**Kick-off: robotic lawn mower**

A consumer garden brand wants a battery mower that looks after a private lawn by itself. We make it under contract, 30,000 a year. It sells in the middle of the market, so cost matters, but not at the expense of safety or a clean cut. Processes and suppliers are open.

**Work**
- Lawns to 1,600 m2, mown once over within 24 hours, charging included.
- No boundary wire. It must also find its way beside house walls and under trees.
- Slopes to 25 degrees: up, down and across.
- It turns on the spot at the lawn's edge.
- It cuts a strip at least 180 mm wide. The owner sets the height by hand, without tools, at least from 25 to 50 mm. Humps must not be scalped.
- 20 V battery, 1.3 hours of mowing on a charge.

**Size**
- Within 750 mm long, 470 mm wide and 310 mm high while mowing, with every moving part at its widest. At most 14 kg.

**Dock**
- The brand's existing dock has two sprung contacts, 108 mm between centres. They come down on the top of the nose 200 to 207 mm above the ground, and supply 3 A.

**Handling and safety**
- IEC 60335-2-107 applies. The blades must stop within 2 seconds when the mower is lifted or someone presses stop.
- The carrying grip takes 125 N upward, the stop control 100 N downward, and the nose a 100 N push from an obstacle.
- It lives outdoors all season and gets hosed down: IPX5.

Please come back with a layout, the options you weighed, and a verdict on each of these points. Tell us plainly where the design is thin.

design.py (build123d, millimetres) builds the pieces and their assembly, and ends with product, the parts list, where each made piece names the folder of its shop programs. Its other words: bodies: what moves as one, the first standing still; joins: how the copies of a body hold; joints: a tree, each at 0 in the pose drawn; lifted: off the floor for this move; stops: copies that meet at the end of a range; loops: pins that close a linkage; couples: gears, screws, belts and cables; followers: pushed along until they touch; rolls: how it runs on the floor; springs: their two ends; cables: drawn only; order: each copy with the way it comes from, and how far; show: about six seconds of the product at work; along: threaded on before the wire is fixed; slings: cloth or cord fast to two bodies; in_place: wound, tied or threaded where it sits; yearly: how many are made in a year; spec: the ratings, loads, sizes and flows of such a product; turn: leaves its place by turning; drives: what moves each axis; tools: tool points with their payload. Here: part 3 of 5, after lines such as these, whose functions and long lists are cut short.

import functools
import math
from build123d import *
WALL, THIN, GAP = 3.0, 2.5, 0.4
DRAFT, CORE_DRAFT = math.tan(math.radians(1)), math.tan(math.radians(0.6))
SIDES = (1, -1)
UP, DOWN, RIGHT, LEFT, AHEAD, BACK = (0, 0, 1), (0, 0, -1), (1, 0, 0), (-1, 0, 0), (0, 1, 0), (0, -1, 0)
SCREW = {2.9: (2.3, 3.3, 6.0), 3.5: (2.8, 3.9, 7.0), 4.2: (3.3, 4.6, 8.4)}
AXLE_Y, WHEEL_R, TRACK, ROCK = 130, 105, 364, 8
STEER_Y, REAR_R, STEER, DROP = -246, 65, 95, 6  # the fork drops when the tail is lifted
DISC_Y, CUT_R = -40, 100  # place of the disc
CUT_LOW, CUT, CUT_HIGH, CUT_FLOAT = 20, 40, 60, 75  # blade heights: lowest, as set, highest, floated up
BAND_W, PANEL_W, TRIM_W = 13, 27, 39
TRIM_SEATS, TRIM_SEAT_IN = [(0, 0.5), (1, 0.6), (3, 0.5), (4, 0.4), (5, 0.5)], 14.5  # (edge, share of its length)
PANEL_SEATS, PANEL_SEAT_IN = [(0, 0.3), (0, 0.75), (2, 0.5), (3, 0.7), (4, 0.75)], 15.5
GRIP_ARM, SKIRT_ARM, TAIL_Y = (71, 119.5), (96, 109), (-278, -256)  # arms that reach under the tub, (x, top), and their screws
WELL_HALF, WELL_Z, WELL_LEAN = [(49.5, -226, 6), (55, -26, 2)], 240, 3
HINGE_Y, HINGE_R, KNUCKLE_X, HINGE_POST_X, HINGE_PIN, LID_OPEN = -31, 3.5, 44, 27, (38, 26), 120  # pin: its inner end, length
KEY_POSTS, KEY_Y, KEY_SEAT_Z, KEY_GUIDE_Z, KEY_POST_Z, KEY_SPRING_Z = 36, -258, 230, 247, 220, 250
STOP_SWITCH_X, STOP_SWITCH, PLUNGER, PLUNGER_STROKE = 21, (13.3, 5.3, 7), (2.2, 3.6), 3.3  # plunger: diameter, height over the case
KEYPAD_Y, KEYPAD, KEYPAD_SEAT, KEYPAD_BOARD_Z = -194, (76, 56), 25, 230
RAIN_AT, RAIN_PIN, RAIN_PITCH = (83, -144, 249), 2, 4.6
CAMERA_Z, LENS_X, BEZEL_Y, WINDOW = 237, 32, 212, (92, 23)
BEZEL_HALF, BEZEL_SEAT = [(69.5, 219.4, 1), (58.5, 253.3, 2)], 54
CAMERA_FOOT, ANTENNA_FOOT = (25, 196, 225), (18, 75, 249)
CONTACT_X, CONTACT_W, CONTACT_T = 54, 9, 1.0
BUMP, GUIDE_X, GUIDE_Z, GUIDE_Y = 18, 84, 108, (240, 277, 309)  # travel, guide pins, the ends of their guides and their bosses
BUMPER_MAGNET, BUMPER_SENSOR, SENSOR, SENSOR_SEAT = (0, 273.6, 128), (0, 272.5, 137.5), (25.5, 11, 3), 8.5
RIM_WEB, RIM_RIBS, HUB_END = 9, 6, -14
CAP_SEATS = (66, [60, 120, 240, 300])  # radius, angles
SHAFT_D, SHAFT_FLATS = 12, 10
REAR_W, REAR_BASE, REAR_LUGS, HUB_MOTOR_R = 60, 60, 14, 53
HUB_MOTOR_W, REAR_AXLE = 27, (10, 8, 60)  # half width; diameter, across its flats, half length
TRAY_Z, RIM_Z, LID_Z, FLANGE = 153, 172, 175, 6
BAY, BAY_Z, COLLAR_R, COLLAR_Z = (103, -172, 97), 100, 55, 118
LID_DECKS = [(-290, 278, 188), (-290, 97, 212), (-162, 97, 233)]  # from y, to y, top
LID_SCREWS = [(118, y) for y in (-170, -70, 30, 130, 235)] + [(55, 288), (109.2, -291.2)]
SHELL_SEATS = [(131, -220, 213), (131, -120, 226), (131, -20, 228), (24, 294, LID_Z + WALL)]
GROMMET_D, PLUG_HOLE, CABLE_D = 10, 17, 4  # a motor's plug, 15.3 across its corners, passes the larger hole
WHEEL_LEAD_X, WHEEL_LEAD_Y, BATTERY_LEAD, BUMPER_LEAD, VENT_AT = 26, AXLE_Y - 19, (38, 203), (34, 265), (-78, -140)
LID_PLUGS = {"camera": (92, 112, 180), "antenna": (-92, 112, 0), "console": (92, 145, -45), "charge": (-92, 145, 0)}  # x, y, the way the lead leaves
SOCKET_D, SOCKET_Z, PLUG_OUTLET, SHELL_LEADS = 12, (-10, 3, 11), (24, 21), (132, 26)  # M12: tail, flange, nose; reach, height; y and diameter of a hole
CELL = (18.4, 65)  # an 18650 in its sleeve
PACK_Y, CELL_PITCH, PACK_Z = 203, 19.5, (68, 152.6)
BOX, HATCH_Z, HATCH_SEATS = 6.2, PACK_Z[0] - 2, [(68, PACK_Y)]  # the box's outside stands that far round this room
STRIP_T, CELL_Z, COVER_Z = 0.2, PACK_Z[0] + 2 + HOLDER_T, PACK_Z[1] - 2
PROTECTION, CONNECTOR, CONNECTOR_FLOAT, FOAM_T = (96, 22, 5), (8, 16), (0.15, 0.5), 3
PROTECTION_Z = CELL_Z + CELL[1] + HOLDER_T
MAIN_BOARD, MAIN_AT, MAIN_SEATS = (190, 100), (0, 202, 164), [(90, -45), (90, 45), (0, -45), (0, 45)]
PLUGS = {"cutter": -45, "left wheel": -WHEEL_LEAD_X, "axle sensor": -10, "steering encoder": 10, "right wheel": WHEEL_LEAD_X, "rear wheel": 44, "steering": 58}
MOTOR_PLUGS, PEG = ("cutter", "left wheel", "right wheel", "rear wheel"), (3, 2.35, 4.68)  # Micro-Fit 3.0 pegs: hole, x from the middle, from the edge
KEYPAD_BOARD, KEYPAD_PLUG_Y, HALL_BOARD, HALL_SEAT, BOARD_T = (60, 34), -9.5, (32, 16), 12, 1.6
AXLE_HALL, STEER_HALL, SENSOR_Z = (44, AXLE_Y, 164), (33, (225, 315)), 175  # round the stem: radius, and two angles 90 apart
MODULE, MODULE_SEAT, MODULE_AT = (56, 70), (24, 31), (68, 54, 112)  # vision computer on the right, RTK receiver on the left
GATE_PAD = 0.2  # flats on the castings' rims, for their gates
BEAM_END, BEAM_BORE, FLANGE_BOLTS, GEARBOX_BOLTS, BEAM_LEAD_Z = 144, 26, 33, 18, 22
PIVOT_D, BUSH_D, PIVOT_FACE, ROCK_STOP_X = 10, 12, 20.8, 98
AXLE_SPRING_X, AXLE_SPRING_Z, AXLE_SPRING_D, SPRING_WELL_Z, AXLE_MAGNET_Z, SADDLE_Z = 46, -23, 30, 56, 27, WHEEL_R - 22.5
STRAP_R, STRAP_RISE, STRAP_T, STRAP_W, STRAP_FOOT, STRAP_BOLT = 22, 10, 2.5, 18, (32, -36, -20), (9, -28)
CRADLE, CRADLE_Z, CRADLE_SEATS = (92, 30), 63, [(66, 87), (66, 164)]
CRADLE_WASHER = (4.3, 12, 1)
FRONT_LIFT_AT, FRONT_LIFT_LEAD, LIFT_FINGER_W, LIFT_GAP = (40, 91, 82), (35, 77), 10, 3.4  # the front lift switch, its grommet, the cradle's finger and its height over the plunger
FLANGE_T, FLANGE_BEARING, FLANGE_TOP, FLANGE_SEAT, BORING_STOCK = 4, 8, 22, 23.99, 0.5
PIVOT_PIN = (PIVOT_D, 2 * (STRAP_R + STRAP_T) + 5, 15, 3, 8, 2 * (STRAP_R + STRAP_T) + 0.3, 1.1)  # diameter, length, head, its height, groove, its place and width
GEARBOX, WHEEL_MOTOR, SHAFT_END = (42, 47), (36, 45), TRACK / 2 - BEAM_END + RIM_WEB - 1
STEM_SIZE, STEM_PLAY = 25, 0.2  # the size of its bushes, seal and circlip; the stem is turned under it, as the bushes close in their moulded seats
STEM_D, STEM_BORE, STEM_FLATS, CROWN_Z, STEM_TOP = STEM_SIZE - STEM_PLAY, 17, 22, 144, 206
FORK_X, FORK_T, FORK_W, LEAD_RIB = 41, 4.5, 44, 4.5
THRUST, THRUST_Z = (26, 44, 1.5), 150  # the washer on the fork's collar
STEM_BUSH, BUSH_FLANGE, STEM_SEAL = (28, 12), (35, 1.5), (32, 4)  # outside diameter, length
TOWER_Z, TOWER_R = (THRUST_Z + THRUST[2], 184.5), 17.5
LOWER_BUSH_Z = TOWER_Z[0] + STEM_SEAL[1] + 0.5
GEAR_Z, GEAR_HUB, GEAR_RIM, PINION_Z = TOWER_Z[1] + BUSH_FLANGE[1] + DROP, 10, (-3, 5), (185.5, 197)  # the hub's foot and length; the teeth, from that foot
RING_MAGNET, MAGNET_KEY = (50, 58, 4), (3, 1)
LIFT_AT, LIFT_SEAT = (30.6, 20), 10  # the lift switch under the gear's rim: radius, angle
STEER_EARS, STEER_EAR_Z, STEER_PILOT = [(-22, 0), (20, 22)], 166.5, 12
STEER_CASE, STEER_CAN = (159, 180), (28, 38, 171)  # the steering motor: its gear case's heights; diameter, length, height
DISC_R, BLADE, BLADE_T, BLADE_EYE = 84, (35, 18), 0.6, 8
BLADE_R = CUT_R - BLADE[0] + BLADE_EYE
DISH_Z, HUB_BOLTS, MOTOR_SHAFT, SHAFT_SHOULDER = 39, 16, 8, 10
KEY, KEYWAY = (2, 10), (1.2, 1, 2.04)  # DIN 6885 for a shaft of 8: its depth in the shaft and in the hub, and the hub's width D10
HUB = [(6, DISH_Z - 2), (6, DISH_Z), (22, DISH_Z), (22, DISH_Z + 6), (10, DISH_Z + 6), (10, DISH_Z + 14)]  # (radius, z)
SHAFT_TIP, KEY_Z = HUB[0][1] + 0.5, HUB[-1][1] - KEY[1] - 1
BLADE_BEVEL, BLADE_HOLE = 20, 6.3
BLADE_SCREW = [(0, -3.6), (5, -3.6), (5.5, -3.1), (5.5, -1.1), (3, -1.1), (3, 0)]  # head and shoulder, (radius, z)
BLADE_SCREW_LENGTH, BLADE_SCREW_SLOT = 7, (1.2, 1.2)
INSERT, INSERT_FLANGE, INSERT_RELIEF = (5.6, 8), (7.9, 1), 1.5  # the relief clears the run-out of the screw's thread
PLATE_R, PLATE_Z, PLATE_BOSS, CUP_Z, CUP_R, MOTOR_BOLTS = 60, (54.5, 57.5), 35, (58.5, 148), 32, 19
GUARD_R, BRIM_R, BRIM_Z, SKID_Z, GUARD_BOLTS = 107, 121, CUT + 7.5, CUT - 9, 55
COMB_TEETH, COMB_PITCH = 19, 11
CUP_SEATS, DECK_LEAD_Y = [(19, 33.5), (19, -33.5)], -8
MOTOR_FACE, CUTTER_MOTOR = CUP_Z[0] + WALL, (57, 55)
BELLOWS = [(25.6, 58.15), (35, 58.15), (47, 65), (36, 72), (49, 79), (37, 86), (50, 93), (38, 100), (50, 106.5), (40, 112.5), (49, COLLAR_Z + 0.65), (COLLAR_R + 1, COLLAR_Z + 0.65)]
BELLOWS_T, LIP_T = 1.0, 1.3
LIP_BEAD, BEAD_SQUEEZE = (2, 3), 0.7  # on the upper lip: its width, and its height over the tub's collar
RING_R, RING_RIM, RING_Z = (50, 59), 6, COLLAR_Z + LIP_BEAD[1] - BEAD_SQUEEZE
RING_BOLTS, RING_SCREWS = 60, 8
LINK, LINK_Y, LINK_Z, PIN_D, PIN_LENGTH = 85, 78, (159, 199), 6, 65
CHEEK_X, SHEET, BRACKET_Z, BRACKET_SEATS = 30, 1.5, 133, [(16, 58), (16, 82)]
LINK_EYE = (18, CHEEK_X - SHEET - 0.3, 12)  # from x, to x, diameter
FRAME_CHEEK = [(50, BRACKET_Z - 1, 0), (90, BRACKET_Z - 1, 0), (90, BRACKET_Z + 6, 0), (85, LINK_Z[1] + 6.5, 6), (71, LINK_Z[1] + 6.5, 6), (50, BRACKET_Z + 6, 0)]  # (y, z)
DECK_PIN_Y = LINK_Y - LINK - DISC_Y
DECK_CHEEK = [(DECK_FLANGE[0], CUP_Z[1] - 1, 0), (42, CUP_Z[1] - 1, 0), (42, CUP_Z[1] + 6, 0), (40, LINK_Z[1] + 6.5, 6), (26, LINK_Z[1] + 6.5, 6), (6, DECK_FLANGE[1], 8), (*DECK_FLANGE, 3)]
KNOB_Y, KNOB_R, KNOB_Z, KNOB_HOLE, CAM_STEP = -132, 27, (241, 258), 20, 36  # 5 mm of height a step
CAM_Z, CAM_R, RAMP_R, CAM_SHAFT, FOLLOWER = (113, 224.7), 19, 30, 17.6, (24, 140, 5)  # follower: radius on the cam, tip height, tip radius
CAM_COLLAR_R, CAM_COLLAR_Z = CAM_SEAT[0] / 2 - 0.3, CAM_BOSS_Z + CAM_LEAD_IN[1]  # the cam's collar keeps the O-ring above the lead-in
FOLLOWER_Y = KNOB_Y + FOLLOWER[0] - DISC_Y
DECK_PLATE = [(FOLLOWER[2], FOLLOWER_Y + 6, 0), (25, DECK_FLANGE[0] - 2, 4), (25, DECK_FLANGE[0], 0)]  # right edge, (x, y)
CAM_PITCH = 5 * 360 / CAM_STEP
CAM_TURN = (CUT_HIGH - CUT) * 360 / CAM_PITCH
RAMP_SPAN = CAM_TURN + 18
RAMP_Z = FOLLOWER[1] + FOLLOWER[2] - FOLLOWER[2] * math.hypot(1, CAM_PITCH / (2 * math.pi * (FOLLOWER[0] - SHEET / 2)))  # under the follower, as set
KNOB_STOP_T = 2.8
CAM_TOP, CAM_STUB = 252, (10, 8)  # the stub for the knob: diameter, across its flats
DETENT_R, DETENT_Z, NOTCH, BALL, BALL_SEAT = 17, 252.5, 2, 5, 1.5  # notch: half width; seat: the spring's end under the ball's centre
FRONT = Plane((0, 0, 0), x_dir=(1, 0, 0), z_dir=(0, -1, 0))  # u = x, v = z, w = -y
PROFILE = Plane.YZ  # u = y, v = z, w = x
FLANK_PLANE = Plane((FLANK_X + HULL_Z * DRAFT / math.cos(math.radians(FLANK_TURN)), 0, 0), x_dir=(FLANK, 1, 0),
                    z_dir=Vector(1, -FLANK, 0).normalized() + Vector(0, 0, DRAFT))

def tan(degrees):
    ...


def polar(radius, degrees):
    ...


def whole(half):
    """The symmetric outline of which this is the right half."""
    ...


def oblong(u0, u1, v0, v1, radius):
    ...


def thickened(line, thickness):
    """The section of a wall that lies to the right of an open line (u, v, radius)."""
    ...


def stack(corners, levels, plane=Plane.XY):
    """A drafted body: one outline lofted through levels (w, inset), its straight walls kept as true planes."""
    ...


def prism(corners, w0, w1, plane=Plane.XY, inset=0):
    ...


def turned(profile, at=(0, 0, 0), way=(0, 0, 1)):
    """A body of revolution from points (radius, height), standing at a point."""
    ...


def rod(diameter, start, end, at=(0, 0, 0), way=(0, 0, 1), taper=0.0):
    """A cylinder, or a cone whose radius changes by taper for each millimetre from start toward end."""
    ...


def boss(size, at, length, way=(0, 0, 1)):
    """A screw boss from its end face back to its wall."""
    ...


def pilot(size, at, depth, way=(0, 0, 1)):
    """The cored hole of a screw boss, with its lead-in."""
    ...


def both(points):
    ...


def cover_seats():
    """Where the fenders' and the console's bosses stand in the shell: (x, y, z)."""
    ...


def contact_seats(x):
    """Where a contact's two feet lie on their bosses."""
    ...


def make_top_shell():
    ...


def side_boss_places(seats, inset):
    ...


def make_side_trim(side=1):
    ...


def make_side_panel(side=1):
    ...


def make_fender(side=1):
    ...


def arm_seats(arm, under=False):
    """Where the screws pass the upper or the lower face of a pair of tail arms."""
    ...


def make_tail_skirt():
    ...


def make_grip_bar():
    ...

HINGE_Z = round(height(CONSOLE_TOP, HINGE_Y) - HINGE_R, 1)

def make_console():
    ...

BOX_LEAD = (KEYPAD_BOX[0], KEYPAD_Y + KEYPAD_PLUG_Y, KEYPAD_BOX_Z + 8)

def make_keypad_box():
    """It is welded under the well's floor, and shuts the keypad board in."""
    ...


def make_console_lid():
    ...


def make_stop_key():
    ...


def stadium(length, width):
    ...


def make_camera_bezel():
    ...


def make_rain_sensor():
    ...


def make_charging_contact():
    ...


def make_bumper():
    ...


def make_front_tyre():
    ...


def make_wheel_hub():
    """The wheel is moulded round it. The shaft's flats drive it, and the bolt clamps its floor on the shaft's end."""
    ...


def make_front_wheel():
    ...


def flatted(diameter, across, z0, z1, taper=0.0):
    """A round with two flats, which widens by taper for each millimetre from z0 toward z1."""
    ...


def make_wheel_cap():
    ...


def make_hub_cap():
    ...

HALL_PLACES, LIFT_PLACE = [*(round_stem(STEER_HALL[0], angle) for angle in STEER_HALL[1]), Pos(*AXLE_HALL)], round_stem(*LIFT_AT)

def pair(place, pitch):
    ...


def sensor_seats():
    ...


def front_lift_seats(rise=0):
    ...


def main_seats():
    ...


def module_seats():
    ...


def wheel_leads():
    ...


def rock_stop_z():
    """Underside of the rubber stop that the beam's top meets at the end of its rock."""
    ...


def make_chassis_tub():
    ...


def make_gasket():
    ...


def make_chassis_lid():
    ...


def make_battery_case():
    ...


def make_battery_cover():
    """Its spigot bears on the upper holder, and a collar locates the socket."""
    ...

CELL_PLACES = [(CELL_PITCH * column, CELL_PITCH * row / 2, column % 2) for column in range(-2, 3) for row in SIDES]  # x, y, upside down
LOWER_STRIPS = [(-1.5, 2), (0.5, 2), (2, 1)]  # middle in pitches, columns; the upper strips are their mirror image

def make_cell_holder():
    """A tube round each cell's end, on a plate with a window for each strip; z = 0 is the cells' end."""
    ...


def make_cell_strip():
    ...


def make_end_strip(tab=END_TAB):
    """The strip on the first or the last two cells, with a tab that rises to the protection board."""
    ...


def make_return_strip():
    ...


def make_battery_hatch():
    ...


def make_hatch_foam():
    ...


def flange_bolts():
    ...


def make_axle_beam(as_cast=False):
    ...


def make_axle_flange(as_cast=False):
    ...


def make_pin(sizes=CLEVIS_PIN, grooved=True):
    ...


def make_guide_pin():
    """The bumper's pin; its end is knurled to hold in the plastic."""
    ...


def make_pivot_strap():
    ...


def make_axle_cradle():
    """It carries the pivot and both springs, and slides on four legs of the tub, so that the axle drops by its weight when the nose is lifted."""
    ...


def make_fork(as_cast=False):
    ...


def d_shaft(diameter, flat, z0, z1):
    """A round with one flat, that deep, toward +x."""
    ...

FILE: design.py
def blade_outline():
    return oblong(-BLADE_EYE, BLADE[0] - BLADE_EYE, -BLADE[1] / 2, BLADE[1] / 2, 1)


def make_blade():
    edge, run = BLADE[1] / 2, 1 / tan(BLADE_BEVEL)
    with BuildPart() as blade:
        add(prism(blade_outline(), 0, BLADE_T))
        add([prism([(side * edge, 0), (side * (edge + 1), 0), (side * (edge + 1), 1), (side * (edge - run), 1)][::side], -20, 40, PROFILE) for side in SIDES], mode=Mode.SUBTRACT)
        Cylinder(BLADE_HOLE / 2, 5, mode=Mode.SUBTRACT)
    return blade.part


def make_blade_screw():
    with BuildPart() as screw:
        with BuildSketch(Plane.XZ):
            Polygon(*BLADE_SCREW, (1.78, 0), (1.78, 0.7), (2, 0.7), (2, BLADE_SCREW_LENGTH), (0, BLADE_SCREW_LENGTH), align=None)
        revolve(axis=Axis.Z)
        with Locations((0, 0, BLADE_SCREW[0][1])):
            Box(20, BLADE_SCREW_SLOT[0], 2 * BLADE_SCREW_SLOT[1], mode=Mode.SUBTRACT)
    return screw.part


def plate_boss(grow=0, z0=CUP_Z[0], z1=MOTOR_FACE):
    half = PLATE_BOSS / 2
    return stack(oblong(-half, half, -half, half, 4.5), [(z, (z - CUP_Z[0]) * tan(1.5) - grow) for z in (z0, z1)])


def plate_bores():
    """Cored holes for the motor's spigot and its screws."""
    return [rod(d, MOTOR_FACE, PLATE_Z[0], (*at, 0), taper=tan(2)) for d, at in ((25.1, (0, 0)), *((4.4, polar(MOTOR_BOLTS, 45 + 90 * k)) for k in range(4)))]


def make_motor_plate():
    """The motor is bolted to its square boss, metal on metal, and loses its heat through it to the disc's draught."""
    z0, z1 = PLATE_Z
    with BuildPart() as plate:
        add(turned([(0, z0), (PLATE_R, z0), (PLATE_R - 0.1, z1), (25.2, z1), (25, CUP_Z[0]), (0, CUP_Z[0])]))
        add(plate_boss())
        add(plate_bores() + [rod(SCREW[2.9][1], z0, z1, (x, y, 0)) for x, y in guard_seats()], mode=Mode.SUBTRACT)
        add(prism(oblong(PLATE_R - GATE_PAD, 70, -10, 10, 0), z0 - 1, z1 + 1), mode=Mode.SUBTRACT)
    return plate.part


def guard_seats():
    return [polar(GUARD_BOLTS, 30 + 60 * k) for k in range(6)]


def make_blade_guard():
    """Its skirt comes down past the blades and takes the ground; in front it is a comb that lets grass in and keeps fingers out."""
    under, top, brim = PLATE_Z[1], PLATE_Z[1] + THIN, BRIM_Z + THIN
    stop, reach = BAY_Z - CUT_FLOAT + CUT, (COMB_TEETH - 1) * COMB_PITCH / 2
    runner = turned([(GUARD_R, SKID_Z), (GUARD_R + 3, SKID_Z), (BRIM_R - 0.5, BRIM_Z), (GUARD_R - 0.4, BRIM_Z)])
    with BuildPart() as guard:
        with BuildSketch(Plane.XZ):
            Polygon((GUARD_BOLTS - 4, under), (GUARD_R - 7.5, under), (GUARD_R - 0.4, BRIM_Z), (GUARD_R, SKID_Z), (GUARD_R + 2.2, SKID_Z), (GUARD_R + 2.6, BRIM_Z),
                    (BRIM_R, BRIM_Z), (BRIM_R, brim), (GUARD_R + 1, brim), (GUARD_R - 6.2, top), (GUARD_BOLTS - 4, top), align=None)
        revolve(axis=Axis.Z)
        add(prism(oblong(-reach, reach, 0, 2 * BRIM_R, 0), SKID_Z, BRIM_Z), mode=Mode.SUBTRACT)
        add([stack(oblong(x - 1.2, x + 1.2, 0, 2 * BRIM_R, 0), [(SKID_Z, 0.25), (BRIM_Z, 0)]) & runner for x in (k * COMB_PITCH - reach for k in range(COMB_TEETH))])
        with PolarLocations(0, 6, start_angle=30):
            add(stack(oblong(GUARD_BOLTS + 2, GUARD_R - 8, -0.9, 0.9, 0), [(top - 0.5, 0), (stop - 1, 0.12)]))
        add([boss(2.9, (x, y, stop), stop - top + 0.5, DOWN) for x, y in guard_seats()])  # they meet the tub at the end of the float
        add([pilot(2.9, (x, y, under), stop - under) for x, y in guard_seats()], mode=Mode.SUBTRACT)
    return guard.part


def cup_body(inset=0):
    return rod(2 * (CUP_R - inset), CUP_Z[0] + inset * 1.2, CUP_Z[1], taper=DRAFT)


def cup_pilots():
    return [pilot(3.5, (x, y, CUP_Z[1]), 13, DOWN) for x, y in both(CUP_SEATS)]


def make_motor_cup():
    seats = [(x, y, CUP_Z[1]) for x, y in both(CUP_SEATS)]
    with BuildPart() as cup:
        add(cup_body())
        add(rod(2 * CUP_R + 10, CUP_Z[1] - WALL, CUP_Z[1]))
        add([rod(SCREW[3.5][2], -12, 0, seat, taper=DRAFT) for seat in seats])
        groove = turned([(23.7, 0.5), (23.75, -1.15), (25.75, -1.15), (25.8, 0.5)], (0, 0, MOTOR_FACE))  # for the O-ring under the motor
        add([cup_body(THIN), plate_boss(0.15), groove] + cup_pilots(), mode=Mode.SUBTRACT)
    return cup.part


def bellows_section(thickness=BELLOWS_T):
    line = [(r, z, 0) for r, z in BELLOWS]
    return thickened(line, thickness / 2)[:len(line)] + thickened(line, -thickness / 2)[len(line) - 1::-1]


def make_bellows():
    flank = LIP_BEAD[1] - LIP_T - LIP_BEAD[0] / 2
    with BuildPart() as bellows:
        add(turned([p[:2] for p in bellows_section()]))
        add([make_ring(2 * r0, 2 * r1, z - LIP_T / 2, z + LIP_T / 2) for (r0, z), r1 in ((BELLOWS[0], CUP_R + 1), ((COLLAR_R - 4.5, BELLOWS[-1][1]), BELLOWS[-1][0]))])  # clamped lips
        with BuildSketch(Plane.XZ):  # sealing bead, over the middle of the collar
            with Locations((COLLAR_R - WALL / 2, COLLAR_Z + LIP_T + flank / 2)):
                SlotCenterToCenter(flank, LIP_BEAD[0], rotation=90)
        revolve(axis=Axis.Z)
    return bellows.part


def ring_seats():
    return [(x, DISC_Y + y, RING_Z) for x, y in (polar(RING_BOLTS, 360 * (k + 0.5) / RING_SCREWS) for k in range(RING_SCREWS))]


def make_bellows_ring():
    """Screwed down on its bosses, it squeezes the bellows' bead on the collar; the rim keeps it flat between the screws."""
    bore, outside = RING_R
    with BuildPart() as ring:
        with BuildSketch():
            Circle(outside)
            with PolarLocations(RING_BOLTS - 3, RING_SCREWS, start_angle=180 / RING_SCREWS):
                SlotCenterToCenter(6, 9)
            Circle(bore, mode=Mode.SUBTRACT)
            with PolarLocations(RING_BOLTS, RING_SCREWS, start_angle=180 / RING_SCREWS):
                Circle(SCREW[2.9][1] / 2, mode=Mode.SUBTRACT)
        extrude(amount=THIN)
        lean = (RING_RIM - THIN) * DRAFT
        add(turned([(bore, THIN), (bore + THIN, THIN), (bore + THIN - lean, RING_RIM), (bore + lean, RING_RIM)]))
    return ring.part


def channel(z, length):
    """The U of a link bracket, along y, its underside at z."""
    x, top = CHEEK_X - SHEET, LINK_Z[1] + 10
    return prism(thickened([(-x, top, 0), (-x, z + SHEET, SHEET), (x, z + SHEET, SHEET), (x, top, 0)], SHEET), -length, length, FRONT)


def pin_bores(y):
    return [rod(PIN_D + 0.1, -40, 40, (0, y, z), (1, 0, 0)) for z in LINK_Z]


def make_link_bracket():
    with BuildPart() as bracket:
        add(channel(BRACKET_Z, 100))
        add(prism(FRAME_CHEEK, -40, 40, PROFILE), mode=Mode.INTERSECT)
        add(pin_bores(LINK_Y) + [rod(SCREW[3.5][1], -1, 3, (x, y, BRACKET_Z)) for x, y in both(BRACKET_SEATS)], mode=Mode.SUBTRACT)
    return bracket.part


def make_deck_bracket():
    z, (_, tip, r) = CUP_Z[1], FOLLOWER
    finger = thickened([(FOLLOWER_Y + 6, z, 0), (FOLLOWER_Y + SHEET / 2, z, SHEET), (FOLLOWER_Y + SHEET / 2, tip - 1, 0)], SHEET)
    with BuildPart() as bracket:
        add(channel(z, 100))
        add(prism(DECK_CHEEK, -40, 40, PROFILE), mode=Mode.INTERSECT)
        add(prism(whole(DECK_PLATE), z, z + SHEET))
        add(prism(finger, -r, r, PROFILE) & prism([(-r, tip, r - 0.05), (r, tip, r - 0.05), (r, z + 5, 0), (-r, z + 5, 0)], 0, 100, FRONT))  # rides on the height cam
        add(pin_bores(DECK_PIN_Y) + [rod(SCREW[3.5][1], -1, 3, (x, y, z)) for x, y in both(CUP_SEATS)] + [rod(PLUG_HOLE, -1, 3, (0, DECK_LEAD_Y, z))], mode=Mode.SUBTRACT)
    return bracket.part


def link_bores(side):
    return [rod(PIN_D + 0.2, LINK_EYE[0] - 0.5, LINK_EYE[1] + 1, (0, y, 0), (side, 0, 0)) for y in (0, -LINK)]


def make_float_link():
    x0, x1, eye = LINK_EYE
    with BuildPart() as link:
        for side in SIDES:
            add([rod(eye, x0, x1, (0, y, 0), (side, 0, 0)) for y in (0, -LINK)])
            add(stack(oblong(*sorted((side * (x1 - 4.4), side * (x1 - 1))), -LINK, 0, 0), [(-4.5, 0.15), (0, 0), (4.5, 0.15)]))
        add(prism(oblong(3 - x1, x1 - 3, -LINK / 2 - 10, -LINK / 2 + 10, 0), -THIN / 2, THIN / 2))
        add(link_bores(1) + link_bores(-1), mode=Mode.SUBTRACT)
    return link.part


def helix(section):
    """A section (radius, height over the ramp's face) swept along the cam's ramp, which rises anticlockwise."""
    z = RAMP_Z - RAMP_SPAN * CAM_PITCH / 360
    path = Edge.make_helix(CAM_PITCH, RAMP_SPAN * CAM_PITCH / 180, FOLLOWER[0], (0, 0, z))
    return Solid.sweep(Face(Wire.make_polygon([(r, 0, z + h) for r, h in section])), Wire([path]), is_frenet=True).rotate(Axis.Z, 90 - RAMP_SPAN)


def cam_drum(inset=0):
    (z0, z1), shaft = CAM_Z, CAM_SHAFT / 2
    profile = [(CAM_R, z0), (CAM_R - 1.4, z1), (CAM_COLLAR_R + 0.05, z1), (CAM_COLLAR_R, CAM_COLLAR_Z), (shaft, CAM_COLLAR_Z), (shaft - 0.2, KNOB_Z[0])]
    return turned([(0, z0 - inset), *((r - inset, z - inset) for r, z in profile), (0, KNOB_Z[0] - inset)])


def make_height_cam():
    with BuildPart() as cam:
        add(cam_drum())
        add(helix([(CAM_R - 2, -48), (CAM_R + 0.1, -48), (CAM_R + 0.6, -WALL), (RAMP_R, -WALL), (RAMP_R, 0), (CAM_R - 2, 0)]) & rod(80, CAM_Z[0] + 0.5, CAM_Z[1]))
        add(cam_drum(WALL), mode=Mode.SUBTRACT)
        add(stack(oblong(-CAM_STUB[1] / 2, CAM_STUB[1] / 2, -CAM_STUB[0] / 2, CAM_STUB[0] / 2, 3), [(KNOB_Z[0] - 1, -0.03), (CAM_TOP, 0.12)]))
        add(pilot(3.5, (0, 0, CAM_TOP), 11.5, (0, 0, -1)), mode=Mode.SUBTRACT)
    return cam.part


def knob_body(inset=0):
    z0, z1 = KNOB_Z
    return turned([(0, z0 - inset), (KNOB_R - inset, z0 - inset), (KNOB_R - 0.8 - inset, z1 - 1.5 - inset * 0.6), (KNOB_R - 2.3 - inset * 0.6, z1 - inset), (0, z1 - inset)])


def make_height_knob():
    z0, z1 = KNOB_Z
    stop = CAM_TURN + math.degrees(math.asin((4.55 + KNOB_STOP_T / 2) / DETENT_R))
    with BuildPart() as knob:
        add(knob_body())
        add(knob_body(THIN), mode=Mode.SUBTRACT)
        with PolarLocations(KNOB_R - 0.7, 20, start_angle=90):
            add(rod(3, z0, z1 - 2, taper=-2 * DRAFT))  # grip ribs
        add(stack(oblong(-1, 1, 9, KNOB_R - 3, 0.6), [(z1 - 0.5, 0), (z1 + 0.8, 0.2)]))  # pointer
        add(rod(14, z0 + 2, z1 - 1, taper=DRAFT))
        add(turned([(DETENT_R - 1.1, DETENT_Z), (DETENT_R + 1.1, DETENT_Z), (DETENT_R + 1.2, z1 - 1), (DETENT_R - 1.2, z1 - 1)]))
        notch = prism([(-NOTCH * 1.2, DETENT_Z - 0.5), (NOTCH * 1.2, DETENT_Z - 0.5), (0, DETENT_Z + 2.5)], DETENT_R - 3, DETENT_R + 3, PROFILE)
        add([notch.rotate(Axis.Z, 90 + k * CAM_STEP) for k in range(-4, 5)], mode=Mode.SUBTRACT)
        add([stack(oblong(11, KNOB_R - 2, -KNOB_STOP_T / 2, KNOB_STOP_T / 2, 0), [(DETENT_Z - 6, 0.05), (z1 - 1, -0.1)]).rotate(Axis.Z, 90 + side * stop) for side in SIDES])  # end stops
        add([stack(oblong(-CAM_STUB[1] / 2, CAM_STUB[1] / 2, -CAM_STUB[0] / 2, CAM_STUB[0] / 2, 3), [(z0, -0.12), (CAM_TOP, 0.02)]),
             rod(8, CAM_TOP + 2.5, z1 + 1, taper=DRAFT), rod(SCREW[3.5][1], z0, z1)], mode=Mode.SUBTRACT)
    return knob.part


# ---------------------------------------------------------------- boards

def board(size, holes, openings=()):
    with BuildPart() as plate:
        with BuildSketch():
            RectangleRounded(*size, 3)
            with Locations(*holes):
                Circle(1.6, mode=Mode.SUBTRACT)
            for x, y, diameter in openings:
                with Locations((x, y)):
                    Circle(diameter / 2, mode=Mode.SUBTRACT)
        extrude(amount=BOARD_T)
    return plate.part


MAIN_HOLES = list(dict.fromkeys(both(MAIN_SEATS)))
MAIN_OPENING = (BATTERY_LEAD[0] - MAIN_AT[0], BATTERY_LEAD[1] - MAIN_AT[1], 14)


def make_main_board():
    pegs = [PLUGS[name] + side * PEG[1] for name in MOTOR_PLUGS for side in SIDES] + [PLUGS["steering"]]
    return board(MAIN_BOARD, MAIN_HOLES, [MAIN_OPENING, *((x, PEG[2] - MAIN_BOARD[1] / 2, PEG[0]) for x in pegs)])


def make_keypad_board():
    return board(KEYPAD_BOARD, both([(KEYPAD_SEAT, 0)]))


def make_hall_board():
    return board(HALL_BOARD, both([(HALL_SEAT, 0)]))


# ---------------------------------------------------------------- bought parts

def round_part(profile):
    with BuildPart() as part:
        with BuildSketch(Plane.XZ):
            Polygon(*profile, align=None)
        revolve(axis=Axis.Z)
    return part.part


def make_ring(bore, outside, z0, z1):
    """A washer, bearing ring, seal, magnet, insert or coil spring."""
    return round_part([(bore / 2, z0), (outside / 2, z0), (outside / 2, z1), (bore / 2, z1)])


def make_tapping_screw(d, length):
    head, high = 0.95 * d, 0.83 * d
    return round_part([(0, -length), (0.1 * d, -length), (d / 2, 0.8 * d - length), (d / 2, 0), (head, 0), (head, 0.58 * high), (0.65 * head, high), (0, high)])


def make_button_screw(d, length):
    head, high = {3: 2.85, 4: 3.8, 6: 5.25}[d], 0.55 * d
    return round_part([(0, -length), (d / 2, -length), (d / 2, 0), (head, 0), (0.9 * head, 0.4 * high), (0.4 * head, high), (0, high)])


def make_cap_screw(d, length):
    head = {3: 2.75, 4: 3.5}[d]
    return round_part([(0, -length), (d / 2, -length), (d / 2, 0), (head, 0), (head, d), (0, d)])


def make_countersunk_screw(d, length):
    return round_part([(0, -length), (d / 2, -length), (d / 2, -0.62 * d), (1.12 * d, 0), (0, 0)])


def make_nut(d, across, high):
    with BuildPart() as nut:
        with BuildSketch():
            RegularPolygon(across / 2, 6, major_radius=False)
            Circle(d / 2, mode=Mode.SUBTRACT)
        extrude(amount=high)
    return nut.part


def make_clip(groove, outside, thickness, gap):
    with BuildPart() as clip:
        with BuildSketch():
            Circle(outside / 2)
            Circle(groove / 2, mode=Mode.SUBTRACT)
            Rectangle(outside, gap, align=(Align.MIN, Align.CENTER), mode=Mode.SUBTRACT)
        extrude(amount=thickness)
    return clip.part


def make_o_ring(bore, cord):
    with BuildPart() as ring:
        Torus((bore + cord) / 2, cord / 2)
    return ring.part


def make_ball(diameter):
    with BuildPart() as ball:
        Sphere(diameter / 2)
    return ball.part


def make_block(length, width, high, radius=1):
    with BuildPart() as block:
        with BuildSketch():
            RectangleRounded(length, width, radius)
        extrude(amount=high)
    return block.part


def make_grommet(bore=CABLE_D, wall=WALL, neck=GROMMET_D, squeeze=0):
    """It snaps into a wall of that thickness, behind its lip."""
    r = neck / 2
    return round_part([(bore / 2, -wall - 1.6), (r - 0.4, -wall - 1.6), (r + 0.9, -wall - 0.4), (r + 0.9, -wall), (r + squeeze, -wall), (r + squeeze, 0), (r + 2, 0), (r + 2, 1.5), (bore / 2, 1.5)])


def make_bung(top, bottom, length, collar=0):
    """A tapered rubber bung round a cable, from z = 0 down; diameters before it is squeezed."""
    head = [(collar / 2, 0), (collar / 2, 1.5), (CABLE_D / 2, 1.5)] if collar else [(CABLE_D / 2, 0)]
    return round_part([(CABLE_D / 2, -length), (bottom / 2, -length), (top / 2, 0), *head])


def make_rock_stop():
    return round_part([(0, -5), (5.05, -5), (5.5, 0), (3.3, 0), (3.3, 5.5), (2.4, 6.8), (0, 6.8)])


def make_stop_switch():
    with BuildPart() as case:
        add(make_block(*STOP_SWITCH))
        add(rod(PLUNGER[0] + 0.1, 1, STOP_SWITCH[2]), mode=Mode.SUBTRACT)
    return case.part


def make_lift_switch():
    with BuildPart() as case:
        add([make_stop_switch(), make_block(2 * LIFT_SEAT + 6.4, 6.4, BOARD_T, 3) - rod(PLUNGER[0] + 0.1, 1, 2)])
        with GridLocations(2 * LIFT_SEAT, 0, 2, 1):
            Hole(SCREW[2.9][1] / 2, 5)
    return case.part


def make_bumper_sensor():
    with BuildPart() as sensor:
        add(make_block(*SENSOR, 2))
        with GridLocations(2 * SENSOR_SEAT, 0, 2, 1):
            Hole(SCREW[2.9][1] / 2, 5)
    return sensor.part


def make_lid_socket():
    tail, flange, nose = SOCKET_Z
    return round_part([(0, tail), (SOCKET_D / 2, tail), (SOCKET_D / 2, 0), (8.5, 0), (8.5, flange), (SOCKET_D / 2, flange), (SOCKET_D / 2, nose), (0, nose)])


def make_lid_plug():
    """An angled plug with its coupling nut; the lead leaves along +x."""
    (_, flange, nose), (reach, high) = SOCKET_Z, PLUG_OUTLET
    with BuildPart() as plug:
        add([turned([(0, flange), (7.5, flange), (7.5, nose + 3), (6, nose + 3), (6, high + 4), (4.5, high + 5.5), (0, high + 5.5)]), rod(10, 0, reach, (0, 0, high), RIGHT, -0.06)])
        add(rod(SOCKET_D, 0, nose + 0.6), mode=Mode.SUBTRACT)
    return plug.part


def make_cable_tie(half):
    """A band drawn tight round an outline that is symmetric about u, with its lock."""
    corners = [(u, v, 0) for u, v in half] + [(u, -v, 0) for u, v in reversed(half)]
    u, v = half[0]
    with BuildPart() as tie:
        add([prism(corners, -1.25, 1.25, inset=-1), prism(oblong(u - 4.5, u, v + 0.5, v + 4, 0.5), -1.25, 1.25)])
        add(prism(corners, -2, 2), mode=Mode.SUBTRACT)
    return tie.part


def make_stem_bush(flanged):
    """z = 0 is its outer end, or the face under its flange."""
    (outside, length), (flange, thick), bore = STEM_BUSH, BUSH_FLANGE, STEM_SIZE / 2 + 0.04
    head, end = ([(flange / 2, 0), (flange / 2, thick), (bore, thick)], thick - length) if flanged else ([(bore, 0)], -length)
    return round_part([(bore, end), (outside / 2 - 0.3, end), (outside / 2, end + 0.7), (outside / 2, 0), *head])


def make_ring_magnet():
    """Its notch marks the north pole, and sits on a key in the gear."""
    (bore, outside, thick), (width, depth) = RING_MAGNET, MAGNET_KEY
    with BuildPart() as magnet:
        add(make_ring(bore, outside, 0, thick))
        add(prism(oblong(outside / 2 - depth, outside, -width / 2, width / 2, 0), 0, thick), mode=Mode.SUBTRACT)
    return magnet.part


def make_blade_insert():
    """z = 0 is its flange's face, on which the blade screw's shoulder bears."""
    (outside, length), (flange, thick) = INSERT, INSERT_FLANGE
    return round_part([(2.15, 0), (flange / 2, 0), (flange / 2, thick), (outside / 2, thick), (outside / 2, length), (2, length), (2, INSERT_RELIEF), (2.15, INSERT_RELIEF)])


def shaft_key():
    foot = MOTOR_SHAFT / 2 - KEYWAY[0]
    return prism(oblong(-KEY[0] / 2, KEY[0] / 2, KEY_Z, KEY_Z + KEY[1], KEY[0] / 2 - 0.05), foot, foot + KEY[0], PROFILE)


def make_shaft_key():
    with BuildPart() as key:
        add(shaft_key())
    return key.part


def make_stop_plunger():
    r, top = PLUNGER[0] / 2, STOP_SWITCH[2] + PLUNGER[1]
    return round_part([(0, 4.4), (r, 4.4), (r, top - 0.5), (r - 0.5, top), (0, top)])


def connector_blades(z0, z1, play=0):
    return [prism(oblong(-2 - play, 2 + play, y - 0.4, y + 0.4, 0), z0, z1) for y in (-4, 4)]


def make_battery_socket():
    high = TRAY_Z - 2.2 - PROTECTION_Z - PROTECTION[2]
    with BuildPart() as socket:
        add(make_block(*CONNECTOR, high))
        add(connector_blades(0.2, high, 0.6), mode=Mode.SUBTRACT)
        add([stack(oblong(-2.6, 2.6, y - 0.4, y + 0.4, 0), [(high - 1.5, 0), (high, -1)]) for y in (-4, 4)], mode=Mode.SUBTRACT)  # funnels
    return socket.part


def make_battery_plug():
    """Its flange lies under the tub's floor, at z = 0, and a barb at each end catches over it."""
    a, b = (size / 2 for size in CONNECTOR)
    barb = [(b, WALL + 0.1), (b + CONNECTOR_FLOAT[1] + 0.7, WALL + 0.1), (b, WALL + 3)]
    with BuildPart() as plug:
        add([prism(oblong(-a - 1.5, a + 1.5, -b - 1.5, b + 1.5, 1), -2, 0), make_block(*CONNECTOR, WALL + 3), *connector_blades(-8.3, -2)])
        add([prism([(side * y, z) for y, z in barb][::side], -2, 2, PROFILE) for side in SIDES])
    return plug.part


def make_pivot_bush():
    return round_part([(PIVOT_D / 2 + 0.04, -10), (BUSH_D / 2 - 0.3, -10), (BUSH_D / 2 + 0.02, -9.4), (BUSH_D / 2 + 0.02, 0), (9, 0), (9, 1), (PIVOT_D / 2 + 0.04, 1)])


def make_cell():
    r, top = CELL[0] / 2, CELL[1]
    return round_part([(0, 0), (r - 0.4, 0), (r, 0.5), (r, top - 1.7), (r - 0.4, top - 1.2), (3.3, top - 1.2), (3.3, top), (0, top)])


def make_wheel_gearmotor():
    """Case of the 42 mm planetary gear and its 36 mm motor; z = 0 is its face."""
    back = -GEARBOX[1] - WHEEL_MOTOR[1]
    with BuildPart() as case:
        add(turned([(0, back), (WHEEL_MOTOR[0] / 2, back), (WHEEL_MOTOR[0] / 2, -GEARBOX[1]), (GEARBOX[0] / 2, -GEARBOX[1]), (GEARBOX[0] / 2, 0), (10.9, 0), (10.9, 2),
                    (SHAFT_D / 2 + 0.05, 2), (SHAFT_D / 2 + 0.05, -10), (15.2, -10), (15.2, -20), (0, -20)]))
        with PolarLocations(GEARBOX_BOLTS, 4):
            Hole(1.5, 8)
    return case.part


def make_wheel_output():
    hub = TRACK / 2 - BEAM_END + HUB_END
    with BuildPart() as output:
        add([rod(30, -19.9, -10.1), rod(SHAFT_D, -11, hub), flatted(SHAFT_D, SHAFT_FLATS, hub, SHAFT_END)])
        add(rod(6, SHAFT_END - 15, SHAFT_END), mode=Mode.SUBTRACT)
    return output.part


def make_hub_motor_axle():
    d, flats, half = REAR_AXLE
    with BuildPart() as axle:
        add([rod(80, -12, 12), rod(16, -FORK_X, FORK_X), flatted(d, flats, -half, half)])
    return axle.part


def make_hub_motor_shell():
    r, w = HUB_MOTOR_R, HUB_MOTOR_W
    return round_part([(8.05, -w - 2), (15, -w - 2), (17, -w), (r, -w), (r, w), (17, w), (15, w + 2), (8.05, w + 2), (8.05, 12.1), (40.5, 12.1), (40.5, -12.1), (8.05, -12.1)])


def make_steering_motor():
    """Case of the worm gearmotor, its output on the z axis."""
    z0, z1 = STEER_CASE
    with BuildPart() as case:
        add([prism(oblong(-15, 31, -16, 16, 3), z0, z1), rod(STEER_CAN[0], 31, 31 + STEER_CAN[1], (0, 4, STEER_CAN[2]), RIGHT), rod(STEER_PILOT, TRAY_Z + WALL + 0.3, z0)])
        add([prism(oblong(x - 4.5, x + 4.5 + 4 * (not y), y - 4.5 - 3 * bool(y), y + 4.5, 2), STEER_EAR_Z, STEER_EAR_Z + WALL) for x, y in STEER_EARS])
        add([rod(SCREW[3.5][1], z0, z1, (x, y, 0)) for x, y in STEER_EARS] + [rod(6.1, z0 + 4, z1), rod(22.4, z0 + 7, z0 + 13)], mode=Mode.SUBTRACT)
    return case.part


def make_steering_output():
    z0 = STEER_CASE[0]
    with BuildPart() as output:
        add([rod(6, z0 + 4.1, PINION_Z[0]), rod(22, z0 + 7.1, z0 + 12.9), d_shaft(6, 0.5, *PINION_Z)])
    return output.part


def make_cutter_stator():
    r, top = CUTTER_MOTOR[0] / 2, CUTTER_MOTOR[1]
    with BuildPart() as stator:
        add(turned([(SHAFT_SHOULDER / 2 + 0.05, -2), (12.5, -2), (12.5, 0), (r, 0), (r, top), (0, top), (0, top - 10), (14.3, top - 10), (14.3, 10), (SHAFT_SHOULDER / 2 + 0.05, 10)]))
        with PolarLocations(MOTOR_BOLTS, 4, start_angle=45):
            Hole(2, 8)
    return stator.part

def make_cutter_rotor():
    """Its shaft has a shoulder, a keyway and an M4 thread in its end."""
    with BuildPart() as rotor:
        add([rod(28, MOTOR_FACE + 10.1, MOTOR_FACE + CUTTER_MOTOR[1] - 10.1), rod(SHAFT_SHOULDER, HUB[-1][1], MOTOR_FACE + 11), rod(MOTOR_SHAFT, SHAFT_TIP, HUB[-1][1])])
        add([shaft_key(), rod(4, SHAFT_TIP, SHAFT_TIP + 11)], mode=Mode.SUBTRACT)
    return rotor.part


def make_camera():
    """The two-lens camera, z forward like its bezel."""
    x, y, z = CAMERA_FOOT
    with BuildPart() as camera:
        add([prism(oblong(-45, 45, z - CAMERA_Z, CAMERA_Z - z - 1, 3), -22, -5), prism(oblong(-BEZEL_SEAT - 4, BEZEL_SEAT + 4, -5, 5, 3), -10.5, -8)])
        add([turned([(0, -5), (8, -5), (8, -0.8), (6.2, -0.8), (5.5, -2), (3, -1.4), (0, -1.2)], (side * LENS_X, 0, 0)) for side in SIDES] + [prism(oblong(-2.6, 2.6, -4, 4, 1), -5, -1)])
        add([rod(SCREW[2.9][1], -12, -7, (side * BEZEL_SEAT, 0, 0)) for side in SIDES] + [rod(3, 0, 8, (side * x, z - CAMERA_Z, y - BEZEL_Y), (0, 1, 0)) for side in SIDES], mode=Mode.SUBTRACT)
    return camera.part


def make_camera_window():
    with BuildPart() as glass:
        add(prism(stadium(*WINDOW), -0.5, 1.5, inset=0.8))
    return glass.part


def make_antenna():
    with BuildPart() as antenna:
        add([prism(oblong(-25, 25, -25, 25, 5), 0, 8), prism(oblong(-18, 18, -18, 18, 3), 8, 13)])
        add([rod(3, 0, 7, (side * ANTENNA_FOOT[0], 0, 0)) for side in SIDES], mode=Mode.SUBTRACT)
    return antenna.part


def make_keypad():
    with BuildPart() as keypad:
        add(prism(oblong(-KEYPAD[0] / 2, KEYPAD[0] / 2, -KEYPAD[1] / 2, KEYPAD[1] / 2, 4), 0, 1.2))
        add(prism(oblong(-28, 28, -1, 18, 5), 1.2, 2.5))
        with Locations((0, -12, 1.2)):
            with GridLocations(17, 0, 4, 1):
                Cylinder(5.5, 0.8, align=(Align.CENTER, Align.CENTER, Align.MIN))
    return keypad.part


def make_module(fins):
    """The vision computer under its finned heat spreader, or the RTK receiver under its shield."""
    x, y = MODULE[0] / 2, MODULE[1] / 2
    with BuildPart() as module:
        add([prism(oblong(-x, x, -y, y, 3), 0, BOARD_T), prism(oblong(8 - x, x - 8, 8 - y, y - 8, 2), BOARD_T, 8)])
        if fins:
            with Locations((0, 0, 8)):
                with GridLocations(5.4, 0, fins, 1):
                    Box(1.6, 2 * y - 20, 14, align=(Align.CENTER, Align.CENTER, Align.MIN))
        with GridLocations(2 * MODULE_SEAT[0], 2 * MODULE_SEAT[1], 2, 2):
            Hole(1.6, 5)
    return module.part


# ---------------------------------------------------------------- places

def at(point, way=UP, x_dir=None):
    """A place whose z axis points that way: a screw's head stands on that side."""
    return Plane(point, x_dir=x_dir, z_dir=way).location


def on_flank(side, u=0, v=0, w=0):
    """A place on the right or left flank; on the left, its x axis runs backward."""
    origin, forward, out = FLANK_PLANE.from_local_coords((u, v, w)), FLANK_PLANE.x_dir, FLANK_PLANE.z_dir
    return at((side * origin.X, origin.Y, origin.Z), (side * out.X, out.Y, out.Z), (forward.X, side * forward.Y, 0))


def on_axle(side, x, u=0, v=0):
    """A place at x from the axle's middle, z outward."""
    return at((side * x, AXLE_Y, WHEEL_R), (side, 0, 0), (0, side, 0)) * Pos(u, v, 0)


TURN_OVER = Rot(180, 0, 0)
AXLE, STEM, DISC, KNOB = Pos(0, AXLE_Y, WHEEL_R), Pos(0, STEER_Y, 0), Pos(0, DISC_Y, 0), Pos(0, KNOB_Y, 0)
REAR_HUB = at((0, STEER_Y, REAR_R), RIGHT, AHEAD)
BEZEL = at((0, BEZEL_Y, CAMERA_Z), AHEAD, LEFT)
BLADES = [DISC * Rot(0, 0, 120 * k) * Pos(BLADE_R, 0, 0) for k in range(3)]
FRAME_PINS, DECK_PINS = ([(0, y, z) for z in LINK_Z] for y in (LINK_Y, LINK_Y - LINK))
DIAGONAL = Vector(FRAME_PINS[1]) - Vector(DECK_PINS[0])
SPRING_ENDS = [Vector(DECK_PINS[0]) + DIAGONAL.normalized() * PIN_D / 2, Vector(FRAME_PINS[1]) - DIAGONAL.normalized() * PIN_D / 2]
BALL_AT = (0, KNOB_Y + DETENT_R, round(DETENT_Z - math.sqrt((BALL / 2) ** 2 - NOTCH ** 2), 2))
CELLS = [at((x, PACK_Y + y, CELL_Z + CELL[1] * over), DOWN if over else UP) for x, y, over in CELL_PLACES]
LID_PLACES = {name: Pos(x, y, LID_DECKS[0][2]) * Rot(0, 0, angle) for name, (x, y, angle) in LID_PLUGS.items()}

# Coil springs: wire, outside diameter, active coils, free length, fitted length
SPRINGS = {"key": (0.8, 12, 5, 28, KEY_SPRING_Z - KEY_SEAT_Z), "bumper": (0.9, 10, 10, 40, GUIDE_Y[2] - GUIDE_Y[1]),
           "axle": (3.5, AXLE_SPRING_D, 2.5, 33.5, WHEEL_R + AXLE_SPRING_Z - SPRING_WELL_Z),
           "detent": (0.6, 5, 5, 12.5, round(BALL_AT[2] - BALL_SEAT - WELL_Z, 2)), "balance": (1.0, 11, 41, 60, round(DIAGONAL.length - PIN_D, 2))}


def make_spring(name):
    wire, outside, _, _, fitted = SPRINGS[name]
    return make_ring(outside - 2 * wire, outside, 0, fitted)


if __name__ == "__main__":
    small, medium, large = make_tapping_screw(2.9, 9.5), make_tapping_screw(3.5, 13), make_tapping_screw(4.2, 16)
    clevis_pin, guide_pin = make_pin(), make_guide_pin()
    tyre, wheel, wheel_cap, hub_cap, flange = make_front_tyre(), make_front_wheel(), make_wheel_cap(), make_hub_cap(), make_axle_flange()
    grommet, link, hall_board, foot_screw = make_grommet(squeeze=0.42), make_float_link(), make_hall_board(), make_button_screw(3, 12)
    holder, lid_socket, lid_plug = make_cell_holder(), make_lid_socket(), make_lid_plug()
    assembly = Compound(children=[
        # chassis
        Pos() * make_chassis_tub(),  # Chassis tub-1
        Pos(0, 0, RIM_Z) * make_gasket(),  # Gasket-1
        Pos() * make_chassis_lid(),  # Chassis lid-1
        *[Pos(x, y, LID_Z + WALL) * large for x, y in both(LID_SCREWS)],  # Lid screw
        *[place * grommet for place in (Pos(*BUMPER_LEAD, TRAY_Z + WALL), at(BOX_LEAD, RIGHT), Pos(*FRONT_LIFT_LEAD, BAY_Z + WALL))],  # Grommet
        *[Pos(*point) * make_grommet(neck=PLUG_HOLE) for point in wheel_leads()],  # Slit grommet
        *[place * lid_socket for place in LID_PLACES.values()],  # Lid socket
        *[place * Pos(0, 0, -THIN) * TURN_OVER * make_nut(SOCKET_D, 18, 6) for place in LID_PLACES.values()],  # Socket nut
        *[place * lid_plug for place in LID_PLACES.values()],  # Lid plug
        Pos(*VENT_AT, BAY_Z + WALL) * make_grommet(0),  # Breather vent-1
        *[Pos(side * ROCK_STOP_X, AXLE_Y, rock_stop_z() + 5) * make_rock_stop() for side in SIDES],  # Rock stop
        # skin
        Pos() * make_top_shell(),  # Top shell-1
        *[at((x, y, z - WALL), DOWN) * large for x, y, z in both(SHELL_SEATS)],  # Shell screw
        on_flank(1) * make_side_panel(),  # Right side panel-1
        on_flank(-1) * make_side_panel(-1),  # Left side panel-1
        on_flank(1) * make_side_trim(),  # Right side trim-1
        on_flank(-1) * make_side_trim(-1),  # Left side trim-1
        *[on_flank(side, u, v, PANEL_W - THIN) * TURN_OVER * small for side in SIDES for u, v in side_boss_places(TRIM_SEATS, TRIM_SEAT_IN)],  # Trim screw
        *[on_flank(side, u, v, -WALL) * TURN_OVER * medium for side in SIDES for u, v in side_boss_places(PANEL_SEATS, PANEL_SEAT_IN)],  # Panel screw
        Pos() * make_fender(),  # Right fender-1
        Pos() * make_fender(-1),  # Left fender-1
        *[at((x, y, z - THIN), DOWN) * small for x, y, z in cover_seats()],  # Cover screw
        Pos() * make_tail_skirt(),  # Tail skirt-1
        Pos() * make_grip_bar(),  # Grip bar-1
        *[at(seat, DOWN) * large for seat in arm_seats(GRIP_ARM, under=True) + arm_seats(SKIRT_ARM, under=True)],  # Tail screw
        # console, camera and sensors
        Pos() * make_console(),  # Console-1
        Pos() * make_console_lid(),  # Console lid-1
        *[at((side * HINGE_PIN[0], HINGE_Y, HINGE_Z), (side, 0, 0)) * make_ring(0, 3, 0, HINGE_PIN[1]) for side in SIDES],  # Hinge pin
        Pos(0, KEYPAD_Y, WELL_Z) * make_keypad(),  # Keypad-1
        Pos(0, KEYPAD_Y, KEYPAD_BOARD_Z) * Rot(0, 180, 0) * make_keypad_board(),  # Keypad board-1
        *[at((side * KEYPAD_SEAT, KEYPAD_Y, KEYPAD_BOARD_Z - BOARD_T), DOWN) * small for side in SIDES],  # Keypad screw
        Pos() * make_keypad_box(),  # Keypad box-1
        Pos() * make_stop_key(),  # Stop key-1
        *[Pos(side * KEY_POSTS, KEY_Y, KEY_SEAT_Z) * make_spring("key") for side in SIDES],  # Key spring
        *[Pos(side * KEY_POSTS, KEY_Y, KEY_POST_Z - 0.8) * make_ring(4.3, 9, 0, 0.8) for side in SIDES],  # Key washer
        *[at((side * KEY_POSTS, KEY_Y, KEY_POST_Z - 0.8), DOWN) * small for side in SIDES],  # Key screw
        *[Pos(side * STOP_SWITCH_X, KEY_Y, KEY_SEAT_Z) * make_stop_switch() for side in SIDES],  # Stop switch
        *[Pos(side * STOP_SWITCH_X, KEY_Y, KEY_SEAT_Z) * make_stop_plunger() for side in SIDES],  # Stop plunger
        Pos(*RAIN_AT) * make_rain_sensor(),  # Rain sensor-1
        *[Pos(*RAIN_AT) * Pos(0, side * RAIN_PITCH / 2, -5) * make_ring(0, RAIN_PIN, 0, 12) for side in SIDES],  # Rain pin
        BEZEL * make_camera(),  # Camera-1
        BEZEL * make_camera_bezel(),  # Camera bezel-1
        BEZEL * make_camera_window(),  # Camera window-1
        *[BEZEL * Pos(side * BEZEL_SEAT, 0, -10.5) * TURN_OVER * small for side in SIDES],  # Bezel screw
        Pos(0, *ANTENNA_FOOT[1:]) * make_antenna(),  # Satellite antenna-1
        *[at((x, y, z - 7), DOWN) * foot_screw for x, y, z in both([CAMERA_FOOT, ANTENNA_FOOT])],  # Foot screw
        *[Pos(side * CONTACT_X, 0, 0) * make_charging_contact() for side in SIDES],  # Charging contact
        *[at((x, y, z - CONTACT_T), DOWN) * small for side in SIDES for x, y, z in contact_seats(side * CONTACT_X)],  # Contact screw
        # bumper
        Pos() * make_bumper(),  # Bumper-1
        *[at((side * GUIDE_X, GUIDE_Y[0], GUIDE_Z), BACK) * guide_pin for side in SIDES],  # Bumper pin
        *[at((side * GUIDE_X, GUIDE_Y[1], GUIDE_Z), AHEAD) * make_spring("bumper") for side in SIDES],  # Bumper spring
        at(BUMPER_MAGNET, AHEAD) * make_ring(0, 6, 0, 3),  # Bumper magnet-1
        Pos(*BUMPER_SENSOR) * TURN_OVER * make_bumper_sensor(),  # Bumper sensor-1
        # battery and boards
        Pos(0, PACK_Y, 0) * make_battery_case(),  # Battery case-1
        Pos(0, PACK_Y, 0) * make_battery_cover(),  # Battery cover-1
        *[Pos(0, PACK_Y, z) * Rot(0, angle, 0) * holder for z, angle in ((CELL_Z, 0), (CELL_Z + CELL[1], 180))],  # Cell holder
        *[place * make_cell() for place in CELLS],  # Cell
        *[place * Pos(0, 0, CELL[1] - 1.2) * make_ring(10, 17.5, 0, 0.3) for place in CELLS],  # Cell ring
        *[Pos(side * CELL_PITCH * middle, PACK_Y, z) * make_cell_strip() for side, z in zip(SIDES, (CELL_Z - STRIP_T, CELL_Z + CELL[1])) for middle, _ in LOWER_STRIPS[:2][::side]],  # Cell strip
        Pos(-2 * CELL_PITCH, PACK_Y, CELL_Z + CELL[1]) * Rot(0, 0, 180) * make_end_strip(),  # End strip-1
        Pos(2 * CELL_PITCH, PACK_Y, CELL_Z - STRIP_T) * make_return_strip(),  # Return strip-1
        Pos(0, PACK_Y, PROTECTION_Z) * make_block(*PROTECTION),  # Protection board-1
        Pos(*BATTERY_LEAD, PROTECTION_Z + PROTECTION[2]) * make_battery_socket(),  # Battery socket-1
        Pos(*BATTERY_LEAD, TRAY_Z) * make_battery_plug(),  # Battery plug-1
        Pos(0, PACK_Y, HATCH_Z) * make_hatch_foam(),  # Hatch foam-1
        Pos() * make_battery_hatch(),  # Battery hatch-1
        *[at((x, y, HATCH_Z - WALL), DOWN) * large for x, y in both(HATCH_SEATS)],  # Hatch screw
        Pos(*MAIN_AT) * make_main_board(),  # Main board-1
        *[place * hall_board for place in HALL_PLACES],  # Hall board
        Pos(*MODULE_AT) * make_module(8),  # Vision computer-1
        Pos(-MODULE_AT[0], *MODULE_AT[1:]) * make_module(0),  # RTK receiver-1
        *[Pos(x, y, z + BOARD_T) * small for x, y, z in main_seats() + module_seats() + sensor_seats()],  # Board screw
        *[at((x, y, z - SENSOR[2]), DOWN) * small for x, y, z in pair(Pos(*BUMPER_SENSOR), SENSOR_SEAT)],  # Sensor screw
        *[at(seat, DOWN) * small for seat in front_lift_seats()],  # Sensor screw
        # front axle
        AXLE * make_axle_beam(),  # Axle beam-1
        *[AXLE * Pos(side * WHEEL_LEAD_X, 0, BEAM_LEAD_Z) * make_bung(PLUG_HOLE + 2.4, PLUG_HOLE + 1.8, 7, PLUG_HOLE + 4) for side in SIDES],  # Axle bung
        AXLE * Pos(AXLE_HALL[0], 0, AXLE_MAGNET_Z) * make_ring(0, 10, 0, 5),  # Axle magnet-1
        *[Pos(side * AXLE_SPRING_X, AXLE_Y, SPRING_WELL_Z) * make_spring("axle") for side in SIDES],  # Axle spring
        *[AXLE * at((0, side * PIVOT_FACE, 0), (0, side, 0)) * make_pivot_bush() for side in SIDES],  # Pivot bush
        AXLE * make_pivot_strap(),  # Pivot strap-1
        AXLE * at((0, -STRAP_R - STRAP_T, 0), BACK) * make_pin(PIVOT_PIN),  # Pivot pin-1
        AXLE * at((0, STRAP_R + STRAP_T + 0.35, 0), AHEAD, DOWN) * make_clip(8, 16, 1, 7),  # Pivot clip-1
        Pos() * make_axle_cradle(),  # Axle cradle-1
        *[AXLE * at((x, STRAP_R + STRAP_T, z), AHEAD) * make_cap_screw(4, 55) for x, z in both([STRAP_BOLT])],  # Strap bolt
        *[AXLE * at((x, -STRAP_R - STRAP_T, z), BACK) * make_nut(4, 7, 5) for x, z in both([STRAP_BOLT])],  # Strap nut
        *[at((x, y, CRADLE_Z), DOWN) * make_ring(*CRADLE_WASHER[:2], 0, CRADLE_WASHER[2]) for x, y in both(CRADLE_SEATS)],  # Cradle washer
        *[at((x, y, CRADLE_Z - CRADLE_WASHER[2]), DOWN) * large for x, y in both(CRADLE_SEATS)],  # Cradle screw
        *[on_axle(side, BEAM_END) * make_wheel_gearmotor() for side in SIDES],  # Wheel gearmotor
        *[on_axle(side, BEAM_END) * make_wheel_output() for side in SIDES],  # Wheel shaft
        *[on_axle(side, BEAM_END) * flange for side in SIDES],  # Axle flange
        *[on_axle(side, BEAM_END + 0.57) * make_o_ring(53, 1.5) for side in SIDES],  # Flange O-ring
        *[on_axle(side, BEAM_END + FLANGE_T, *polar(GEARBOX_BOLTS, 90 * k)) * make_cap_screw(3, 10) for side in SIDES for k in range(4)],  # Gearbox screw
        *[on_axle(side, BEAM_END + FLANGE_T, u, v) * make_cap_screw(4, 10) for side in SIDES for u, v in flange_bolts()],  # Flange screw
        *[on_axle(side, BEAM_END + FLANGE_BEARING) * make_ring(16.3, 24, 0, 6) for side in SIDES],  # Wheel bearing outer ring
        *[on_axle(side, BEAM_END + FLANGE_BEARING) * make_ring(SHAFT_D, 15.8, 0, 6) for side in SIDES],  # Wheel bearing inner ring
        *[on_axle(side, BEAM_END + FLANGE_TOP - 7.5) * make_ring(SHAFT_D, 24.3, 0, 7) for side in SIDES],  # Wheel seal
        # front wheels
        *[on_axle(side, TRACK / 2) * wheel for side in SIDES],  # Front wheel
        *[on_axle(side, TRACK / 2) * make_wheel_hub() for side in SIDES],  # Wheel hub
        *[on_axle(side, TRACK / 2) * tyre for side in SIDES],  # Front tread
        *[on_axle(side, TRACK / 2) * wheel_cap for side in SIDES],  # Wheel cap
        *[on_axle(side, TRACK / 2 + RIM_WEB, *polar(CAP_SEATS[0], a)) * TURN_OVER * medium for side in SIDES for a in CAP_SEATS[1]],  # Cap screw
        *[on_axle(side, TRACK / 2 + RIM_WEB + WALL) * make_ring(6.4, 12, 0, 1.6) for side in SIDES],  # Wheel washer
        *[on_axle(side, TRACK / 2 + RIM_WEB + WALL + 1.6) * make_button_screw(6, 16) for side in SIDES],  # Wheel bolt
        *[on_axle(side, TRACK / 2) * hub_cap for side in SIDES],  # Hub cap
        # steering and rear wheel
        STEM * make_fork(),  # Fork-1
        STEM * Pos(0, 0, THRUST_Z) * make_ring(*THRUST[:2], 0, THRUST[2]),  # Thrust washer-1
        STEM * Pos(0, 0, LOWER_BUSH_Z) * TURN_OVER * make_stem_bush(False),  # Lower stem bush-1
        STEM * Pos(0, 0, TOWER_Z[1]) * make_stem_bush(True),  # Upper stem bush-1
        STEM * Pos(0, 0, LOWER_BUSH_Z) * make_ring(STEM_D, STEM_SEAL[0] + 0.3, -STEM_SEAL[1], 0),  # Stem seal-1
